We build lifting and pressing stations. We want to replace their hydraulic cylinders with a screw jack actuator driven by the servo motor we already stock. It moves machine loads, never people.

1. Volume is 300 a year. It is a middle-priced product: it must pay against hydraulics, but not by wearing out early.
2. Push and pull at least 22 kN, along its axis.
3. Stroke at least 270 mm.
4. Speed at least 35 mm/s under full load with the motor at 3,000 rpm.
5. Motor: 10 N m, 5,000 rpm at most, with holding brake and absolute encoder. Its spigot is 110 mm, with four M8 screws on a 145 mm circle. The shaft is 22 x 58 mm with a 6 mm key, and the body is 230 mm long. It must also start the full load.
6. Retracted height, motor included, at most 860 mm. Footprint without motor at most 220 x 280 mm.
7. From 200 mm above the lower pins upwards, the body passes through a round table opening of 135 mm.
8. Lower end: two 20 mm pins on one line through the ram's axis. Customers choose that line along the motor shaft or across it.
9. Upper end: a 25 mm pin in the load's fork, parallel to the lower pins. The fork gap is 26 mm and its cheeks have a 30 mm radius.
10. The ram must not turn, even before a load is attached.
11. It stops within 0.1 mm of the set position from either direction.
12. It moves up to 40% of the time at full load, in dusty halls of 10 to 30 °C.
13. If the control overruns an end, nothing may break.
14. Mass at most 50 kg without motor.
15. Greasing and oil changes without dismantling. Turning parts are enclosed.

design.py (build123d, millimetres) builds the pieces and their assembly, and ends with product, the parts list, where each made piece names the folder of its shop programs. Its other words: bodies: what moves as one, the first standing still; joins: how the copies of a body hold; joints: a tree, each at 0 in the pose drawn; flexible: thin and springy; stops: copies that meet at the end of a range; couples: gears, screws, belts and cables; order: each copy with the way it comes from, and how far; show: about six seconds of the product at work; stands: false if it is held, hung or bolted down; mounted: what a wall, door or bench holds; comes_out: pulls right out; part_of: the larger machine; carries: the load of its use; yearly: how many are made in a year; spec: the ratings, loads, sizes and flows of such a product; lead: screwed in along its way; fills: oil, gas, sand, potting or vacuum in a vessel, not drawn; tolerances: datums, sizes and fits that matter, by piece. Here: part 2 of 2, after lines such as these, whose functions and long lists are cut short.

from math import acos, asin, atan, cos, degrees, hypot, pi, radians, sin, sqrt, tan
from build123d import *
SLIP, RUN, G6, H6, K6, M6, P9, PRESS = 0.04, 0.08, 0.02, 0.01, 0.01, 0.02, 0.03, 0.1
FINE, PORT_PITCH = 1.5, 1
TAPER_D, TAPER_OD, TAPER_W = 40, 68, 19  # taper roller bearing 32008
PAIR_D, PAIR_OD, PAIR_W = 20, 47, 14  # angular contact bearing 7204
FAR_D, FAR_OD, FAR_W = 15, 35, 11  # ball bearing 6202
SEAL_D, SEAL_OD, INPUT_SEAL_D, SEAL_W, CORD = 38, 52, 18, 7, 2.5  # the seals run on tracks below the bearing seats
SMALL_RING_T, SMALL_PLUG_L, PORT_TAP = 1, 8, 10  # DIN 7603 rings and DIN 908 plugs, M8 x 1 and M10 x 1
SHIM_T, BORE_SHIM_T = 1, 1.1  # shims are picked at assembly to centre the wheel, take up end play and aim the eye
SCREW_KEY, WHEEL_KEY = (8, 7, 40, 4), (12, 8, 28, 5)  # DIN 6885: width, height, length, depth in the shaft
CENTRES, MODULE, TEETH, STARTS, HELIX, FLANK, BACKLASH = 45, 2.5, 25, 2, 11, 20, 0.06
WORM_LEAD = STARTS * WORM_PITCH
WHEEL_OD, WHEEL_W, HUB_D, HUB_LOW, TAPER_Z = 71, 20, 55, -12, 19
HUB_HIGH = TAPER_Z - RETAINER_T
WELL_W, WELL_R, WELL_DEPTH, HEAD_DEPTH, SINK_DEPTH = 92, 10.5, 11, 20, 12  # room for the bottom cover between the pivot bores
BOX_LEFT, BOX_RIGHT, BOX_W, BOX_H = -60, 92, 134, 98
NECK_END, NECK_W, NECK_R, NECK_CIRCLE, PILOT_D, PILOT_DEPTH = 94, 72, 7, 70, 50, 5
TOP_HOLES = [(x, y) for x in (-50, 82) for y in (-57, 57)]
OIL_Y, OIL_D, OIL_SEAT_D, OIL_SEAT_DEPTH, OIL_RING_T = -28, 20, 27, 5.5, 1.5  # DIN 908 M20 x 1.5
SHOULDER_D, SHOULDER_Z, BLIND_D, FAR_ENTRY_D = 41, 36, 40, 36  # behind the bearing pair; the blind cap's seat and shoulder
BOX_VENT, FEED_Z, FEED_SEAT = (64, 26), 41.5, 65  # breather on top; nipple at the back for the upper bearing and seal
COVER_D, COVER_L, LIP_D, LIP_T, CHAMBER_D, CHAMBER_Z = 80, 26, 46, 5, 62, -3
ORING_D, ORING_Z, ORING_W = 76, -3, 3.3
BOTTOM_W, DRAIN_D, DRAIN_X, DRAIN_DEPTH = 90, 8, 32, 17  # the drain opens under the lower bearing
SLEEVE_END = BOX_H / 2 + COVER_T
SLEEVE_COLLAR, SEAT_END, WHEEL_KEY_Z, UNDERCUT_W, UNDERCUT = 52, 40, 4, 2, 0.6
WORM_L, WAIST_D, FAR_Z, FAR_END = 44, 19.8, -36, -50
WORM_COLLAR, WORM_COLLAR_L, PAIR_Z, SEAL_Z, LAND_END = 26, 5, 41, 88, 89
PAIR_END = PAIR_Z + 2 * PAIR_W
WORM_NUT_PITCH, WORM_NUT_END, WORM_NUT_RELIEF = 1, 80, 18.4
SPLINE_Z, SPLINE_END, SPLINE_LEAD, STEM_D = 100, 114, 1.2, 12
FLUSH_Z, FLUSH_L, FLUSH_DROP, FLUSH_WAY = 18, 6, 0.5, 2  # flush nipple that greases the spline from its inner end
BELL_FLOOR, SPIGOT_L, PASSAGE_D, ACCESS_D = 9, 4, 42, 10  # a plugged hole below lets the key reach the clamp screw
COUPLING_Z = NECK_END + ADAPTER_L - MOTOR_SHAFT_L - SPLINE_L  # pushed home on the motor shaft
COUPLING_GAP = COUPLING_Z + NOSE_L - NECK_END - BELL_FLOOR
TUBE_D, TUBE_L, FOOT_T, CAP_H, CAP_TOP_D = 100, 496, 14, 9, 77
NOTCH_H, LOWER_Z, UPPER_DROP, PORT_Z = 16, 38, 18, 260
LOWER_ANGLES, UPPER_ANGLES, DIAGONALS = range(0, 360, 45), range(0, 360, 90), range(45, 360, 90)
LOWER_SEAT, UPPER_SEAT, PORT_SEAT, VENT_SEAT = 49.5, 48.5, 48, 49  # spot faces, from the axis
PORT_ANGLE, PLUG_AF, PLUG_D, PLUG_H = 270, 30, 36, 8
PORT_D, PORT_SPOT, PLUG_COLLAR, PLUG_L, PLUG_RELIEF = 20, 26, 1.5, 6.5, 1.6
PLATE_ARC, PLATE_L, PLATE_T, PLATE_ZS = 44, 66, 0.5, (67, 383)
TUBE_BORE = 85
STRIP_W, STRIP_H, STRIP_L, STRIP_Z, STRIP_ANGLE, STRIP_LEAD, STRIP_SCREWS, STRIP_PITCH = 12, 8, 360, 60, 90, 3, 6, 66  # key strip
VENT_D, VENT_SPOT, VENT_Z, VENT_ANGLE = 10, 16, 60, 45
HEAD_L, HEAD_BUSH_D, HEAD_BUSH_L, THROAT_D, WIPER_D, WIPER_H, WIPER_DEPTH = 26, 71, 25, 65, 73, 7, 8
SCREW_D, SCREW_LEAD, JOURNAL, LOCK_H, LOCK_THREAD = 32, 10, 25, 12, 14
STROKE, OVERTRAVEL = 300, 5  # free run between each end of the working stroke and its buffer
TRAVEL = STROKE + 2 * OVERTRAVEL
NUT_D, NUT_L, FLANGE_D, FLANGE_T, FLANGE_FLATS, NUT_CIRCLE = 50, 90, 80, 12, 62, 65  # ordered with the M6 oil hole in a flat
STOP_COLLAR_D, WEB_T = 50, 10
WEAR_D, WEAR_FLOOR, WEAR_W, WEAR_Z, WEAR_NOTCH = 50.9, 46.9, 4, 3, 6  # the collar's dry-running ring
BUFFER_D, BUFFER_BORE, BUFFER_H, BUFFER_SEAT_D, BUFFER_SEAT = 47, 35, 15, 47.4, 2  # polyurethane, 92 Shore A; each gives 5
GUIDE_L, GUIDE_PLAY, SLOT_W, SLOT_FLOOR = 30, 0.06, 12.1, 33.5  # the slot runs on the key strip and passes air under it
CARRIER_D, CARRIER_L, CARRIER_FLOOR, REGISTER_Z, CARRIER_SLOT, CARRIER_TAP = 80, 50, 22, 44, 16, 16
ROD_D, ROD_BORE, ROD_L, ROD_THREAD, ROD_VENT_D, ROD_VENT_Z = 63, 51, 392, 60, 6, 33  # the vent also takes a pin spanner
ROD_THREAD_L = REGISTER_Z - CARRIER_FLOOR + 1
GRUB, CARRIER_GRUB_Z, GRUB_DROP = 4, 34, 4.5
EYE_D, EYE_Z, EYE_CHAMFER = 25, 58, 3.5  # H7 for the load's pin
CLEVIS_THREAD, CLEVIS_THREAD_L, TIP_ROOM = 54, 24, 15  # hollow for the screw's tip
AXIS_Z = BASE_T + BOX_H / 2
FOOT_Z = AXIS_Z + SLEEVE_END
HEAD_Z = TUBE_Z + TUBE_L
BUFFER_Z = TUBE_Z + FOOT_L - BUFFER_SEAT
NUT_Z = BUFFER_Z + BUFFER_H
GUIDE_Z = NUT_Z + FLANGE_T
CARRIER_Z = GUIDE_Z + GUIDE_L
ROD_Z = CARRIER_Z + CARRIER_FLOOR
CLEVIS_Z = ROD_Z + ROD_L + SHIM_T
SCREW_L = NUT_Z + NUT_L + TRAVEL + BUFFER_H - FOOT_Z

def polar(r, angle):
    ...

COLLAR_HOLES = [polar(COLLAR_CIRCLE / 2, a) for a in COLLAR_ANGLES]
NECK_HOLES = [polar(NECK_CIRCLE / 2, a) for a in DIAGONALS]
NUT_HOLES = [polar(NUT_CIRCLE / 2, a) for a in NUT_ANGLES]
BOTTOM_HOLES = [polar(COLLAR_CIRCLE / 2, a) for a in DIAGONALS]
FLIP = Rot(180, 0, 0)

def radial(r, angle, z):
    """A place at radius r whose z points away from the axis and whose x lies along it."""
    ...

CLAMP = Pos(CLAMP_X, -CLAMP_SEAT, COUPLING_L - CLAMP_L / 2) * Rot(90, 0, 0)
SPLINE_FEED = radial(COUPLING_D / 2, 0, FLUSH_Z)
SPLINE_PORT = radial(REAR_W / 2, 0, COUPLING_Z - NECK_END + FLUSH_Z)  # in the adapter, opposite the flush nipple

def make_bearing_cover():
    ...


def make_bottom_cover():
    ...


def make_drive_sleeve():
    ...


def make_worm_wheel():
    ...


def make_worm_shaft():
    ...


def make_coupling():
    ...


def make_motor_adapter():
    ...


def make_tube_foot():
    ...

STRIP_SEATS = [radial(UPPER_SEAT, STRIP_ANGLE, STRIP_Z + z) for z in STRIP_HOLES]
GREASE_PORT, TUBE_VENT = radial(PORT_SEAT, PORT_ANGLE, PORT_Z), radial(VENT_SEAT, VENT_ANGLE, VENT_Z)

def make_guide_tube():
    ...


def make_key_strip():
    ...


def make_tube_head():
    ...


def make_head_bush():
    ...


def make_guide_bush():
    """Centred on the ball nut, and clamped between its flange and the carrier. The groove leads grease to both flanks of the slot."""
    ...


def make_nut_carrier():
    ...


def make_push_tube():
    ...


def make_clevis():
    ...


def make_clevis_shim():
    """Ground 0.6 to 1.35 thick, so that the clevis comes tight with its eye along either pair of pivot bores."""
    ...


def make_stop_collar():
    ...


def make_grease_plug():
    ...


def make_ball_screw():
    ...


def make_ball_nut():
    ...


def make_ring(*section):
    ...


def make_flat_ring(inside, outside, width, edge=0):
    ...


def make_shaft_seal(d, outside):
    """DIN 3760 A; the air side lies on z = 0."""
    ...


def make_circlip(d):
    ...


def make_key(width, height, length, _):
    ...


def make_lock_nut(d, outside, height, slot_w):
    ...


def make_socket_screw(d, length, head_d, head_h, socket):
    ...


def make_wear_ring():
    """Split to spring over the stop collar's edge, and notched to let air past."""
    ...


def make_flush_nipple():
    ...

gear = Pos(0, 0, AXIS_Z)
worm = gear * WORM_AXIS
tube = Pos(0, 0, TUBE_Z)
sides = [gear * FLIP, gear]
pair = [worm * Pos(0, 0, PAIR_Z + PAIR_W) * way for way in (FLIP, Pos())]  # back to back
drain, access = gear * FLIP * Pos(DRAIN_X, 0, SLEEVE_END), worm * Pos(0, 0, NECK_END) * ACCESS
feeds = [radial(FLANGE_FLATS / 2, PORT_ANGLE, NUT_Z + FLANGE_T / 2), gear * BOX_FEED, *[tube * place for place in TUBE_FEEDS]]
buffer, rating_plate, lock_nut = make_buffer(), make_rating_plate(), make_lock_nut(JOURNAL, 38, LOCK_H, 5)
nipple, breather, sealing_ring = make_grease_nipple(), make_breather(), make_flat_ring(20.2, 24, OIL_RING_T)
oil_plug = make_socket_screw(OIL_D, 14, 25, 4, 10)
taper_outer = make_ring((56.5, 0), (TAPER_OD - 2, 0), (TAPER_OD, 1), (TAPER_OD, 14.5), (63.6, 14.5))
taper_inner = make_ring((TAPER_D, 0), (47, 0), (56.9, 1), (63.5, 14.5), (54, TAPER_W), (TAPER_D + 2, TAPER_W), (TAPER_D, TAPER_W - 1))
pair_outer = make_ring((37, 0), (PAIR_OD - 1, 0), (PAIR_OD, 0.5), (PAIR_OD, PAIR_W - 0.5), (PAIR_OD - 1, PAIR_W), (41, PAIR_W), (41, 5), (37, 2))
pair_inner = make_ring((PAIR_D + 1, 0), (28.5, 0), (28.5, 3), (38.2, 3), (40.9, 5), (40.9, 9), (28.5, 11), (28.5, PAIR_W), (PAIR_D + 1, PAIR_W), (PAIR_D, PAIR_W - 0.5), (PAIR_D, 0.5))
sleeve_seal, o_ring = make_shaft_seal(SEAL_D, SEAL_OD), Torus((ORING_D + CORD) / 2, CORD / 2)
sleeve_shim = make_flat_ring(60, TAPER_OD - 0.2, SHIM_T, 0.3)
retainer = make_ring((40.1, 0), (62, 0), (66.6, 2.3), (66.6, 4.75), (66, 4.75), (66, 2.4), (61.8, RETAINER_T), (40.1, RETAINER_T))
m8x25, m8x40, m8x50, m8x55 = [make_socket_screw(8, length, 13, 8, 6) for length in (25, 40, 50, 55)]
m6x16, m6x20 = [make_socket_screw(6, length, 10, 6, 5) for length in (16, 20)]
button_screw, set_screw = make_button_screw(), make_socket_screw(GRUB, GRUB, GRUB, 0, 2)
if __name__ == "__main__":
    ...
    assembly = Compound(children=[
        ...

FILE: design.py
        *[Pos(x, y, SINK_DEPTH) * FLIP * m8x50 for x, y in TOP_HOLES],  # Base screw
        gear * FLIP * Pos(0, 0, BOX_H / 2) * make_bottom_cover(),  # Bottom cover-1
        gear * Pos(0, 0, BOX_H / 2) * make_bearing_cover(),  # Bearing cover-1
        *[side * Pos(0, 0, BOX_H / 2 + ORING_Z) * o_ring for side in sides],  # O-ring
        *[side * Pos(0, 0, SLEEVE_END - LIP_T) * FLIP * sleeve_seal for side in sides],  # Sleeve seal
        *[side * Pos(0, 0, TAPER_Z + TAPER_W) * FLIP * taper_outer for side in sides],  # Taper bearing outer ring
        *[side * Pos(0, 0, TAPER_Z + TAPER_W) * FLIP * taper_inner for side in sides],  # Taper bearing inner ring
        *[gear * FLIP * Pos(x, y, SLEEVE_END) * m8x25 for x, y in BOTTOM_HOLES],  # Cover screw
        gear * Pos(BOX_LEFT + OIL_SEAT_DEPTH, OIL_Y) * Rot(0, -90, 0) * sealing_ring,  # Sealing ring-1
        gear * Pos(BOX_LEFT + OIL_SEAT_DEPTH - OIL_RING_T, OIL_Y) * Rot(0, -90, 0) * oil_plug,  # Oil plug-1
        drain * make_flat_ring(8.2, 11.5, SMALL_RING_T),  # Drain ring-1
        drain * Pos(0, 0, SMALL_RING_T) * make_socket_screw(DRAIN_D, SMALL_PLUG_L, 12, 3, 4),  # Drain plug-1
        gear * make_drive_sleeve(),  # Drive sleeve-1
        gear * radial(TAPER_D / 2 - WHEEL_KEY[3], 180, WHEEL_KEY_Z) * make_key(*WHEEL_KEY),  # Wheel key-1
        gear * Rot(0, 0, 180) * make_worm_wheel(),  # Worm wheel-1
        gear * Pos(0, 0, HUB_HIGH) * retainer,  # Grease retainer-1
        *[side * Pos(0, 0, TAPER_Z + TAPER_W) * sleeve_shim for side in sides],  # Sleeve shim
        worm * make_worm_shaft(),  # Worm shaft-1
        *[place * pair_outer for place in pair],  # Worm bearing outer ring
        *[place * pair_inner for place in pair],  # Worm bearing inner ring
        worm * Pos(0, 0, PAIR_END) * make_lock_nut(PAIR_D, 32, 10, 4),  # Worm lock nut-1
        worm * Pos(0, 0, PAIR_END) * make_flat_ring(37.1, PAIR_OD - 0.1, BORE_SHIM_T),  # Bore shim-1
        worm * Pos(0, 0, PAIR_END + BORE_SHIM_T) * make_circlip(PAIR_OD),  # Bore circlip-1
        worm * Pos(0, 0, SEAL_Z) * FLIP * make_shaft_seal(INPUT_SEAL_D, PAIR_OD),  # Input seal-1
        worm * Pos(0, 0, FAR_Z - FAR_W) * make_flat_ring(21.5, FAR_OD, FAR_W, 0.3),  # Far bearing outer ring-1
        worm * Pos(0, 0, FAR_Z - FAR_W) * make_flat_ring(FAR_D, 21.4, FAR_W),  # Far bearing inner ring-1
        worm * Pos(0, 0, FAR_Z - FAR_W) * FLIP * make_circlip(FAR_D),  # Far circlip-1
        worm * Pos(0, 0, -BOX_W / 2) * make_ring((0, 0), (BLIND_D, 0), (BLIND_D, SEAL_W), (BLIND_D - 4, SEAL_W), (BLIND_D - 4, 2), (0, 2)),  # Blind cap-1
        worm * Pos(0, 0, NECK_END) * make_motor_adapter(),  # Motor adapter-1
        *[worm * Pos(x, y, NECK_END + BELL_FLOOR) * m8x25 for x, y in NECK_HOLES],  # Adapter screw
        worm * Pos(0, 0, COUPLING_Z) * make_coupling(),  # Coupling-1
        worm * Pos(0, 0, COUPLING_Z) * SPLINE_FEED * Pos(0, 0, -FLUSH_DROP) * make_flush_nipple(),  # Flush nipple-1
        worm * Pos(0, 0, COUPLING_Z) * CLAMP * m6x20,  # Clamp screw-1
        access * make_flat_ring(10.2, 13.5, SMALL_RING_T),  # Access ring-1
        access * Pos(0, 0, SMALL_RING_T) * make_socket_screw(ACCESS_D, SMALL_PLUG_L, 14, 3, 5),  # Access plug-1
        Pos(0, 0, FOOT_Z) * make_tube_foot(),  # Tube foot-1
        *[Pos(0, 0, z) * buffer for z in (BUFFER_Z, FOOT_Z + SCREW_L - BUFFER_H)],  # Buffer
        *[tube * Pos(x, y) * m8x40 for x, y in COLLAR_HOLES],  # Collar screw
        Pos(0, 0, FOOT_Z) * make_ball_screw(),  # Ball screw-1
        gear * radial(JOURNAL / 2 - SCREW_KEY[3], 0, 0) * make_key(*SCREW_KEY),  # Journal key-1
        gear * FLIP * Pos(0, 0, SLEEVE_END) * lock_nut,  # Lock nut-1
        Pos(0, 0, FOOT_Z + SCREW_L) * make_stop_collar(),  # Stop collar-1
        Pos(0, 0, FOOT_Z + SCREW_L + WEAR_Z) * make_wear_ring(),  # Wear ring-1
        Pos(0, 0, FOOT_Z + SCREW_L + WEB_T) * lock_nut,  # Lock nut-2
        Pos(0, 0, NUT_Z) * make_ball_nut(),  # Ball nut-1
        *[place * nipple for place in feeds],  # Grease nipple
        *[Pos(x, y, NUT_Z) * FLIP * m8x55 for x, y in NUT_HOLES],  # Flange screw
        Pos(0, 0, CARRIER_Z) * make_nut_carrier(),  # Nut carrier-1
        Pos(0, 0, GUIDE_Z) * make_guide_bush(),  # Guide bush-1
        Pos(0, 0, ROD_Z) * make_push_tube(),  # Push tube-1
        radial(ROD_THREAD / 2 + GRUB, PORT_ANGLE, CARRIER_Z + CARRIER_GRUB_Z) * set_screw,  # Set screw-1
        radial(CLEVIS_THREAD / 2 + GRUB, 90, ROD_Z + ROD_L - GRUB_DROP) * set_screw,  # Set screw-2
        Pos(0, 0, ROD_Z + ROD_L) * make_clevis_shim(),  # Clevis shim-1
        Pos(0, 0, CLEVIS_Z) * make_clevis(),  # Clevis-1
        tube * make_guide_tube(),  # Guide tube-1
        tube * Pos(0, 0, STRIP_Z) * Rot(0, 0, STRIP_ANGLE) * make_key_strip(),  # Key strip-1
        *[tube * place * button_screw for place in STRIP_SEATS],  # Strip screw
        *[tube * radial(LOWER_SEAT, a, LOWER_Z) * m6x16 for a in LOWER_ANGLES],  # Foot screw
        Pos(0, 0, HEAD_Z) * make_tube_head(),  # Tube head-1
        Pos(0, 0, HEAD_Z - HEAD_L) * make_head_bush(),  # Head bush-1
        Pos(0, 0, HEAD_Z + CAP_H - WIPER_DEPTH) * make_ring((THROAT_D, 0), (WIPER_D - 1, 0), (WIPER_D, 0.5), (WIPER_D, WIPER_H), (68, WIPER_H), (64, 10), (ROD_D - RUN, 10), (ROD_D - RUN, 9), (THROAT_D, 5)),  # Wiper-1
        *[radial(UPPER_SEAT, a, HEAD_Z - UPPER_DROP) * button_screw for a in UPPER_ANGLES],  # Head screw
        tube * GREASE_PORT * sealing_ring,  # Sealing ring-2
        tube * GREASE_PORT * Pos(0, 0, OIL_RING_T) * Rot(0, 0, 30) * make_grease_plug(),  # Grease plug-1
        worm * Pos(0, 0, NECK_END) * SPLINE_PORT * sealing_ring,  # Sealing ring-3
        worm * Pos(0, 0, NECK_END) * SPLINE_PORT * Pos(0, 0, OIL_RING_T) * oil_plug,  # Oil plug-2
        *[place * breather for place in (tube * TUBE_VENT, gear * Pos(*BOX_VENT, BOX_H / 2))],  # Breather
        *[tube * Pos(0, 0, z) * Rot(0, 0, PORT_ANGLE - PLATE_ARC / 2) * rating_plate for z in PLATE_ZS],  # Rating plate
    ])


def copies(name, count):
    return [f"{name}-{k + 1}" for k in range(count)]


def bearing(name, k):
    return [f"{name} bearing {ring} ring-{k}" for ring in ("outer", "inner")]


def thread(male, d, pitch, z0, z1, place=Pos()):
    return {"male": male, "d": d, "pitch": pitch, "from": (place * Pos(0, 0, z0)).position, "to": (place * Pos(0, 0, z1)).position}


def made(folder, material, finish, *threads):
    return {"folder": folder, "material": material, "finish": finish, "threads": threads}


def bought(name, material, finish, grams, *threads):
    return {"bought": name, "material": material, "finish": finish, "grams": grams, "threads": threads}


def circlip(size, grams):
    return {**bought(f"circlip {size}", "spring steel", "blackened steel", grams), "flexible": True}


def put(names, way, travel):
    return {"put": [names] if isinstance(names, str) else names, "from": way, "travel": travel}


BLUE, FORCE, RATIO = "#3f7fb8 paint", 25000, TEETH / STARTS
TURN_PER_MM = RATIO * 360 / SCREW_LEAD
BALL_SCREW = f"ball screw and nut 32 x 10, thread {SCREW_L:g} long, 47.1 kN"
UP, DOWN, FRONT, BACK, LEFT, RIGHT = [0, 0, 1], [0, 0, -1], [0, -1, 0], [0, 1, 0], [-1, 0, 0], [1, 0, 0]
product = {
    "name": "Worm-gear lifting cylinder with ball screw",
    "yearly": 300,
    "pieces": {
        "Base plate": made("base_plate", "structural steel S355", BLUE),
        "Housing": made("housing", "aluminium A356", BLUE),  # heat treated to T6 by the foundry
        "Bearing cover": made("bearing_cover", "steel C45", BLUE),
        "Bottom cover": made("bottom_cover", "steel C45", BLUE),
        "Drive sleeve": made("drive_sleeve", "case-hardening steel 16MnCr5", "ground steel"),
        "Worm wheel": made("worm_wheel", "bronze CuSn12", "bronze"),  # throated teeth milled, not hobbed
        "Worm shaft": made("worm_shaft", "nitriding steel 31CrMoV9", "ground steel",  # seats ground; flanks nitrided and polished, not thread-ground
                           thread(True, PAIR_D, WORM_NUT_PITCH, PAIR_END, WORM_NUT_END)),
        "Coupling": made("coupling", "alloy steel 42CrMo4", "blackened steel"),
        "Motor adapter": made("motor_adapter", "aluminium 6061-T6", "aluminium"),
        "Tube foot": made("tube_foot", "steel C45", BLUE),
        "Guide tube": made("guide_tube", "structural steel S355", BLUE, thread(False, PORT_D, PORT_PITCH, TUBE_BORE / 2 - PORT_SEAT, 0, GREASE_PORT)),
        "Tube head": made("tube_head", "steel C45", BLUE),
        "Head bush": made("head_bush", "bronze CuSn12", "bronze"),
        "Guide bush": made("guide_bush", "bronze CuSn12", "bronze"),
        "Nut carrier": made("nut_carrier", "steel C45", "steel", thread(False, ROD_THREAD, FINE, CARRIER_FLOOR, REGISTER_Z)),
        "Key strip": made("key_strip", "steel C45", "bright steel"),
        "Push tube": made("push_tube", "structural steel S355", "chrome", thread(True, ROD_THREAD, FINE, 0, ROD_THREAD_L),
                          thread(False, CLEVIS_THREAD, FINE, ROD_L - CLEVIS_THREAD_L, ROD_L)),
        "Clevis": made("clevis", "steel C45", "nickel", thread(True, CLEVIS_THREAD, FINE, -CLEVIS_THREAD_L, -SHIM_T)),
        "Clevis shim": made("clevis_shim", "stainless steel 430", "stainless steel"),
        "Stop collar": made("stop_collar", "bronze CuSn12", "bronze"),
        "Buffer": made("buffer", "rubber PU", "#b5651d rubber"),
        "Grease plug": made("grease_plug", "free-cutting steel 11SMnPb30", BLUE, thread(True, PORT_D, PORT_PITCH, -PLUG_L, 0)),
        "Rating plate": made("rating_plate", "aluminium 1050-H14", "aluminium"),
        "Ball screw": bought(BALL_SCREW, "bearing steel", "bright steel", 3300,
                             thread(True, SCREW_D, SCREW_LEAD, 0, SCREW_L),
                             thread(True, JOURNAL, FINE, -2 * SLEEVE_END - LOCK_THREAD, 2 * FINE - 2 * SLEEVE_END),
                             thread(True, JOURNAL, FINE, SCREW_L + WEB_T - 2 * FINE, SCREW_L + WEB_T + LOCK_THREAD)),
        "Ball nut": bought(BALL_SCREW, "bearing steel", "grey steel", 935,
                           thread(False, SCREW_D, SCREW_LEAD, 0, NUT_L), thread(False, 6, 1, -8, 0, radial(FLANGE_FLATS / 2, PORT_ANGLE, FLANGE_T / 2))),
        "Taper bearing outer ring": bought("taper roller bearing 32008, 40 x 68 x 19", "bearing steel 100Cr6", "ground steel", 89),
        "Taper bearing inner ring": bought("taper roller bearing 32008, 40 x 68 x 19", "bearing steel 100Cr6", "ground steel", 181),
        "Worm bearing outer ring": bought("angular contact bearing 7204, 20 x 47 x 14, 40 deg", "bearing steel 100Cr6", "ground steel", 50),
        "Worm bearing inner ring": bought("angular contact bearing 7204, 20 x 47 x 14, 40 deg", "bearing steel 100Cr6", "ground steel", 61),
        "Far bearing outer ring": {"bought": "BEARING 6202"},
        "Far bearing inner ring": {"bought": "BEARING 6202"},
        "Sleeve seal": bought("rotary shaft seal 38 x 52 x 7, type A, fkm", "rubber FKM", "black rubber", 19),
        "Input seal": bought("rotary shaft seal 18 x 47 x 7, type A, fkm", "rubber FKM", "#33241f rubber", 20),
        "Blind cap": bought("sealing end cap 40 x 7, fkm on steel", "rubber FKM", "black rubber", 15),
        "Wiper": bought("rod wiper 63 x 73 x 7/10, polyurethane in a steel case", "rubber PU", "black rubber", 22),
        "Wear ring": {**bought("split wear ring 46.9 x 50.9 x 4, dry-running POM, four notches outside", "plastic POM", "black plastic", 1.5), "flexible": True},
        "O-ring": {"bought": "ORING 76x2.5", "material": "rubber FKM"},
        "Sleeve shim": bought("bearing shim ring 60 x 68 x 1, steel", "steel", "steel", 6),  # behind the cups, which slip out of the covers
        "Grease retainer": bought("sheet steel grease retaining ring for 32008, outside lip", "steel", "zinc steel", 7),
        "Bore shim": bought("shim ring 37 x 47 x 1.1, steel, DIN 988", "steel", "steel", 5.7),
        "Far circlip": circlip("DIN 471 15 x 1", 0.7),
        "Bore circlip": circlip("DIN 472 47 x 1.75", 6.5),
        "Wheel key": bought("parallel key DIN6885 A 12 x 8 x 28, steel C45", "steel C45", "bright steel", 19),
        "Journal key": bought("parallel key DIN6885 A 8 x 7 x 40, steel C45", "steel C45", "bright steel", 17),
        "Lock nut": bought("precision lock nut M25 x 1.5, 38 x 12, radial screws", "alloy steel 42CrMo4", "blackened steel", 57, thread(False, JOURNAL, FINE, 0, LOCK_H)),
        "Worm lock nut": bought("precision lock nut M20 x 1, 32 x 10, radial screws", "alloy steel 42CrMo4", "blackened steel", 36, thread(False, PAIR_D, WORM_NUT_PITCH, 0, 10)),
        "Drain plug": bought("screw plug DIN908 M8x1, steel, hexagon socket 4", "mild steel S235", "zinc steel", 5.1, thread(True, DRAIN_D, PORT_PITCH, 0, -SMALL_PLUG_L)),
        "Drain ring": bought("flat sealing ring DIN 7603 8 x 11.5 x 1, copper, for M8", "copper", "copper", 0.5),
        "Access plug": bought("screw plug DIN908 M10x1, steel, hexagon socket 5", "mild steel S235", "zinc steel", 7.3, thread(True, ACCESS_D, PORT_PITCH, 0, -SMALL_PLUG_L)),
        "Access ring": bought("flat sealing ring DIN 7603 10 x 13.5 x 1, aluminium, for M10", "aluminium", "aluminium", 0.2),
        "Oil plug": bought("screw plug DIN908 M20x1.5, steel, hexagon socket 10", "mild steel S235", "zinc steel", 42, thread(True, OIL_D, FINE, 0, -14)),
        "Sealing ring": bought("flat sealing ring DIN 7603 20 x 24 x 1.5, copper, for M20", "copper", "copper", 1.8),
        "Grease nipple": bought("cone grease nipple DIN 71412 A M6", "zinc steel", "zinc steel", 3.1, thread(True, 6, 1, -5.5, 0)),
        "Flush nipple": bought("flush grease nipple, funnel type, 6 mm, to drive in", "zinc steel", "zinc steel", 1.1),
        "Breather": bought("sintered bronze breather vent M10x1", "brass", "brass", 8, thread(True, VENT_D, PORT_PITCH, -6, 0)),
        # The cap screws are class 8.8; all screws and both threads of the push tube go in with thread locker
        "Base screw": {"bought": "ISO4762 M8x50"},
        "Cover screw": {"bought": "ISO4762 M8x25"},
        "Adapter screw": {"bought": "ISO4762 M8x25"},
        "Flange screw": {"bought": "ISO4762 M8x55"},
        "Collar screw": {"bought": "ISO4762 M8x40", "finish": BLUE},
        "Foot screw": {"bought": "ISO4762 M6x16", "finish": BLUE},
        "Head screw": {"bought": "ISO7380 M6x12", "finish": BLUE},
        "Strip screw": {"bought": "ISO7380 M6x12", "finish": BLUE},
        "Clamp screw": {"bought": "ISO4762 M6x20"},
        "Set screw": {"bought": "ISO4026 M4x4"},
    },
    "bodies": {
        "frame": ["Base plate-1"],
        "worm": ["Worm shaft-1", *copies("Worm bearing inner ring", 2), "Worm lock nut-1", "Far bearing inner ring-1", "Far circlip-1"],
        "coupling": ["Coupling-1", "Clamp screw-1", "Flush nipple-1"],
        "spindle": ["Drive sleeve-1", "Wheel key-1", "Worm wheel-1", "Grease retainer-1", *copies("Taper bearing inner ring", 2),
                    "Ball screw-1", "Journal key-1", "Stop collar-1", "Wear ring-1", "Buffer-2", *copies("Lock nut", 2)],
        "ram": ["Ball nut-1", "Grease nipple-1", *copies("Flange screw", 6), "Nut carrier-1", "Guide bush-1",
                "Push tube-1", "Clevis shim-1", "Clevis-1", *copies("Set screw", 2)],
    },
    "joins": [
        *[[f"Taper bearing inner ring-{k}", "Drive sleeve-1", "press"] for k in (1, 2)],
        *[[f"Worm bearing inner ring-{k}", "Worm shaft-1", "press"] for k in (1, 2)],
        ["Far bearing inner ring-1", "Worm shaft-1", "press"],
        ["Head bush-1", "Tube head-1", "press"],
        ["Worm wheel-1", "Drive sleeve-1", "press"],  # a transition fit: the key drives, collar and bearing hold it
        # Seals, cap, wiper and flush nipple are drawn as fitted, without the oversize that they are sold with
        ["Sleeve seal-1", "Bottom cover-1", "press"],
        ["Sleeve seal-2", "Bearing cover-1", "press"],
        ["Input seal-1", "Housing-1", "press"],
        ["Blind cap-1", "Housing-1", "press"],
        ["Wiper-1", "Tube head-1", "press"],
        ["Flush nipple-1", "Coupling-1", "press"],
        *[[f"Rating plate-{k}", "Guide tube-1", "glue"] for k in (1, 2)],
        ["Buffer-1", "Tube foot-1", "glue"],
        ["Buffer-2", "Stop collar-1", "glue"],
    ],
    "joints": [
        # Neither worm nor screw locks itself: the brake of the user's motor holds the load
        {"name": "input", "type": "hinge", "on": "frame", "moves": "worm", "at": [CENTRES, -PAIR_Z - PAIR_W, AXIS_Z], "axis": BACK, "range": [0, TRAVEL * TURN_PER_MM]},
        {"name": "spindle", "type": "hinge", "on": "frame", "moves": "spindle", "at": [0, 0, AXIS_Z], "axis": DOWN},
        {"name": "lift", "type": "slide", "on": "frame", "moves": "ram", "at": [0, 0, GUIDE_Z + GUIDE_L / 2], "axis": UP, "range": [0, TRAVEL]},
        # The coupling is clamped on the motor's shaft, and goes onto the spline and off it with the motor
        {"name": "spline", "type": "slide", "on": "worm", "moves": "coupling", "at": [CENTRES, -SPLINE_Z, AXIS_Z], "axis": FRONT,
         "range": [-COUPLING_GAP, SPLINE_END - COUPLING_Z], "comes_out": True},
    ],
    "couples": [
        {"follows": "spindle", "drive": "input", "ratio": 1 / RATIO, "between": ["Worm wheel-1", "Worm shaft-1"], "starts": STARTS},
        {"follows": "lift", "drive": "spindle", "ratio": SCREW_LEAD / 360, "between": ["Ball nut-1", "Ball screw-1"]},
    ],
    "stops": [  # those of the lift are for overtravel; the motor's absolute encoder ends the working stroke, which runs from 5 to 305
        {"joint": "lift", "at": 0, "between": ["Ball nut-1", "Buffer-1"]},
        {"joint": "lift", "at": TRAVEL, "between": ["Ball nut-1", "Buffer-2"]},
        {"joint": "spline", "at": -COUPLING_GAP, "between": ["Coupling-1", "Motor adapter-1"]},  # only without a motor
    ],
    "order": [
        {"put": ["Housing-1"]},
        *[{"group": f"cover {k}", "steps": [{"put": [cover]}, put(f"Sleeve seal-{k}", way, 40), put(f"Sleeve shim-{k}", way, 30), put(f"O-ring-{k}", way, 30)]}
          for k, cover, way in ((1, "Bottom cover-1", UP), (2, "Bearing cover-1", DOWN))],
        put("@cover 1", DOWN, 40),
        put(copies("Cover screw", 4), DOWN, 30),
        {"group": "sleeve", "steps": [
            {"put": ["Drive sleeve-1"]}, put("Wheel key-1", LEFT, 20), put("Worm wheel-1", UP, 80), put("Grease retainer-1", UP, 50),
            put(bearing("Taper", 2), UP, 50), put(bearing("Taper", 1), DOWN, 50)]},
        put("@sleeve", UP, 120),
        {"group": "worm", "steps": [
            {"put": ["Worm shaft-1"]}, put(bearing("Worm", 1), FRONT, 80), put(bearing("Worm", 2), FRONT, 65), put("Worm lock nut-1", FRONT, 50)]},
        {**put("@worm", FRONT, 160), "lead": WORM_LEAD, "at": [CENTRES, 0, AXIS_Z]},
        put("Bore shim-1", FRONT, 50),
        put("Bore circlip-1", FRONT, 50),
        put("Input seal-1", FRONT, 45),
        put(bearing("Far", 1), BACK, 35),
        put("Far circlip-1", BACK, 25),
        put("Blind cap-1", BACK, 20),
        put("@cover 2", UP, 45),
        put("Tube foot-1", UP, 20),
        put(copies("Collar screw", 4), UP, 100),
        put("Buffer-1", UP, 20),
        {"group": "collar", "steps": [{"put": ["Stop collar-1"]}, put("Wear ring-1", UP, 20), put("Buffer-2", DOWN, 20)]},
        {"group": "screw", "steps": [
            {"put": ["Ball screw-1", "Ball nut-1"]}, put("Grease nipple-1", FRONT, 15), put("Journal key-1", RIGHT, 15),
            put("Guide bush-1", UP, 440), put("Nut carrier-1", UP, 410), put(copies("Flange screw", 6), DOWN, 60),
            put("@collar", UP, 50), put("Lock nut-2", UP, 20), put("Push tube-1", UP, 390), put("Set screw-1", FRONT, 20)]},
        put("@screw", UP, 220),
        put("Lock nut-1", DOWN, 20),
        {"group": "tube", "steps": [{"put": ["Guide tube-1"]}, put("Key strip-1", DOWN, 430), put(copies("Strip screw", STRIP_SCREWS), BACK, 20)]},
        put("@tube", UP, 620),
        *[put(f"Foot screw-{k + 1}", [*polar(1, a), 0], 25) for k, a in enumerate(LOWER_ANGLES)],
        {"group": "head", "steps": [{"put": ["Tube head-1"]}, put("Head bush-1", DOWN, 50), put("Wiper-1", UP, 15)]},
        put("@head", UP, 170),
        *[put(f"Head screw-{k + 1}", [*polar(1, a), 0], 20) for k, a in enumerate(UPPER_ANGLES)],
        put("Clevis shim-1", UP, 10),
        put("Clevis-1", UP, 30),
        put("Set screw-2", BACK, 20),
        put("Base plate-1", DOWN, 40),
        put(copies("Base screw", 4), DOWN, 70),
        put("Sealing ring-1", LEFT, 15),
        put("Oil plug-1", LEFT, 25),
        put("Drain ring-1", DOWN, 40),
        put("Drain plug-1", DOWN, 50),
        put(["Sealing ring-2", *copies("Rating plate", 2)], FRONT, 15),
        put("Grease plug-1", FRONT, 15),
        put(["Breather-1", "Grease nipple-3", "Grease nipple-4"], [*polar(1, VENT_ANGLE), 0], 15),
        put("Breather-2", UP, 15),
        put("Grease nipple-2", BACK, 15),
        put("Motor adapter-1", FRONT, 35),
        put(copies("Adapter screw", 4), FRONT, 100),
        {"group": "coupling", "steps": [{"put": ["Coupling-1"]}, put("Flush nipple-1", RIGHT, 15), put("Clamp screw-1", DOWN, 40)]},
        put("@coupling", FRONT, 90),
        put("Access ring-1", DOWN, 15),
        put("Access plug-1", DOWN, 20),
        put("Sealing ring-3", RIGHT, 15),
        put("Oil plug-2", RIGHT, 25),
    ],
    "show": [{"move": {"input": (OVERTRAVEL + STROKE) * TURN_PER_MM}, "seconds": 3.5}, {"move": {"input": OVERTRAVEL * TURN_PER_MM}, "seconds": 3}],
    "carries": [{"on": ["Clevis-1"], "newtons": FORCE}],
    "fills": [{"in": "Housing-1", "of": "synthetic gear oil", "litres": 0.14}],
    "stands": False,
    "mounted": ["Base plate-1"],
    "part_of": "servo-driven lifting machine",
    "tolerances": {  # the seats that set the gear's centre distance
        "Housing": {"features": [{"at": at, "size": "H7", "position": 0.02}
                                 for at in ([0, 0, TAPER_Z + TAPER_W], [CENTRES, -PAIR_Z - PAIR_W, 0], [CENTRES, FAR_W / 2 - FAR_Z, 0])]},
        **{cover: {"features": [{"at": [0, 0, -COVER_L / 2], "d": COVER_D - H6, "size": "js6", "position": 0.02},
                                {"at": [0, 0, -COVER_L / 2], "d": TAPER_OD, "size": "H7", "position": 0.02}]} for cover in ("Bearing cover", "Bottom cover")},
    },
    "spec": {
        "size": [190, 254, 773],
        "mates": [["Motor adapter-1", "servo 130 input"], ["Coupling-1", "keyed hub 22"], ["Nut carrier-1", "nut housing 32"]],
        "work": [{"drive": "input", "by": "motor", "out": "lift", "travel": STROKE, "newtons": FORCE, "rated": 10000}],  # a 10 N m motor, limited to that in its drive: 5.4 lift the load, the rest starts it
        "loads": [{"on": "Clevis-1", "newtons": FORCE, "way": UP, "at": [0, 0, CLEVIS_Z + EYE_Z]}, {"joint": "spindle", "newton_metres": 44}],
    },
}
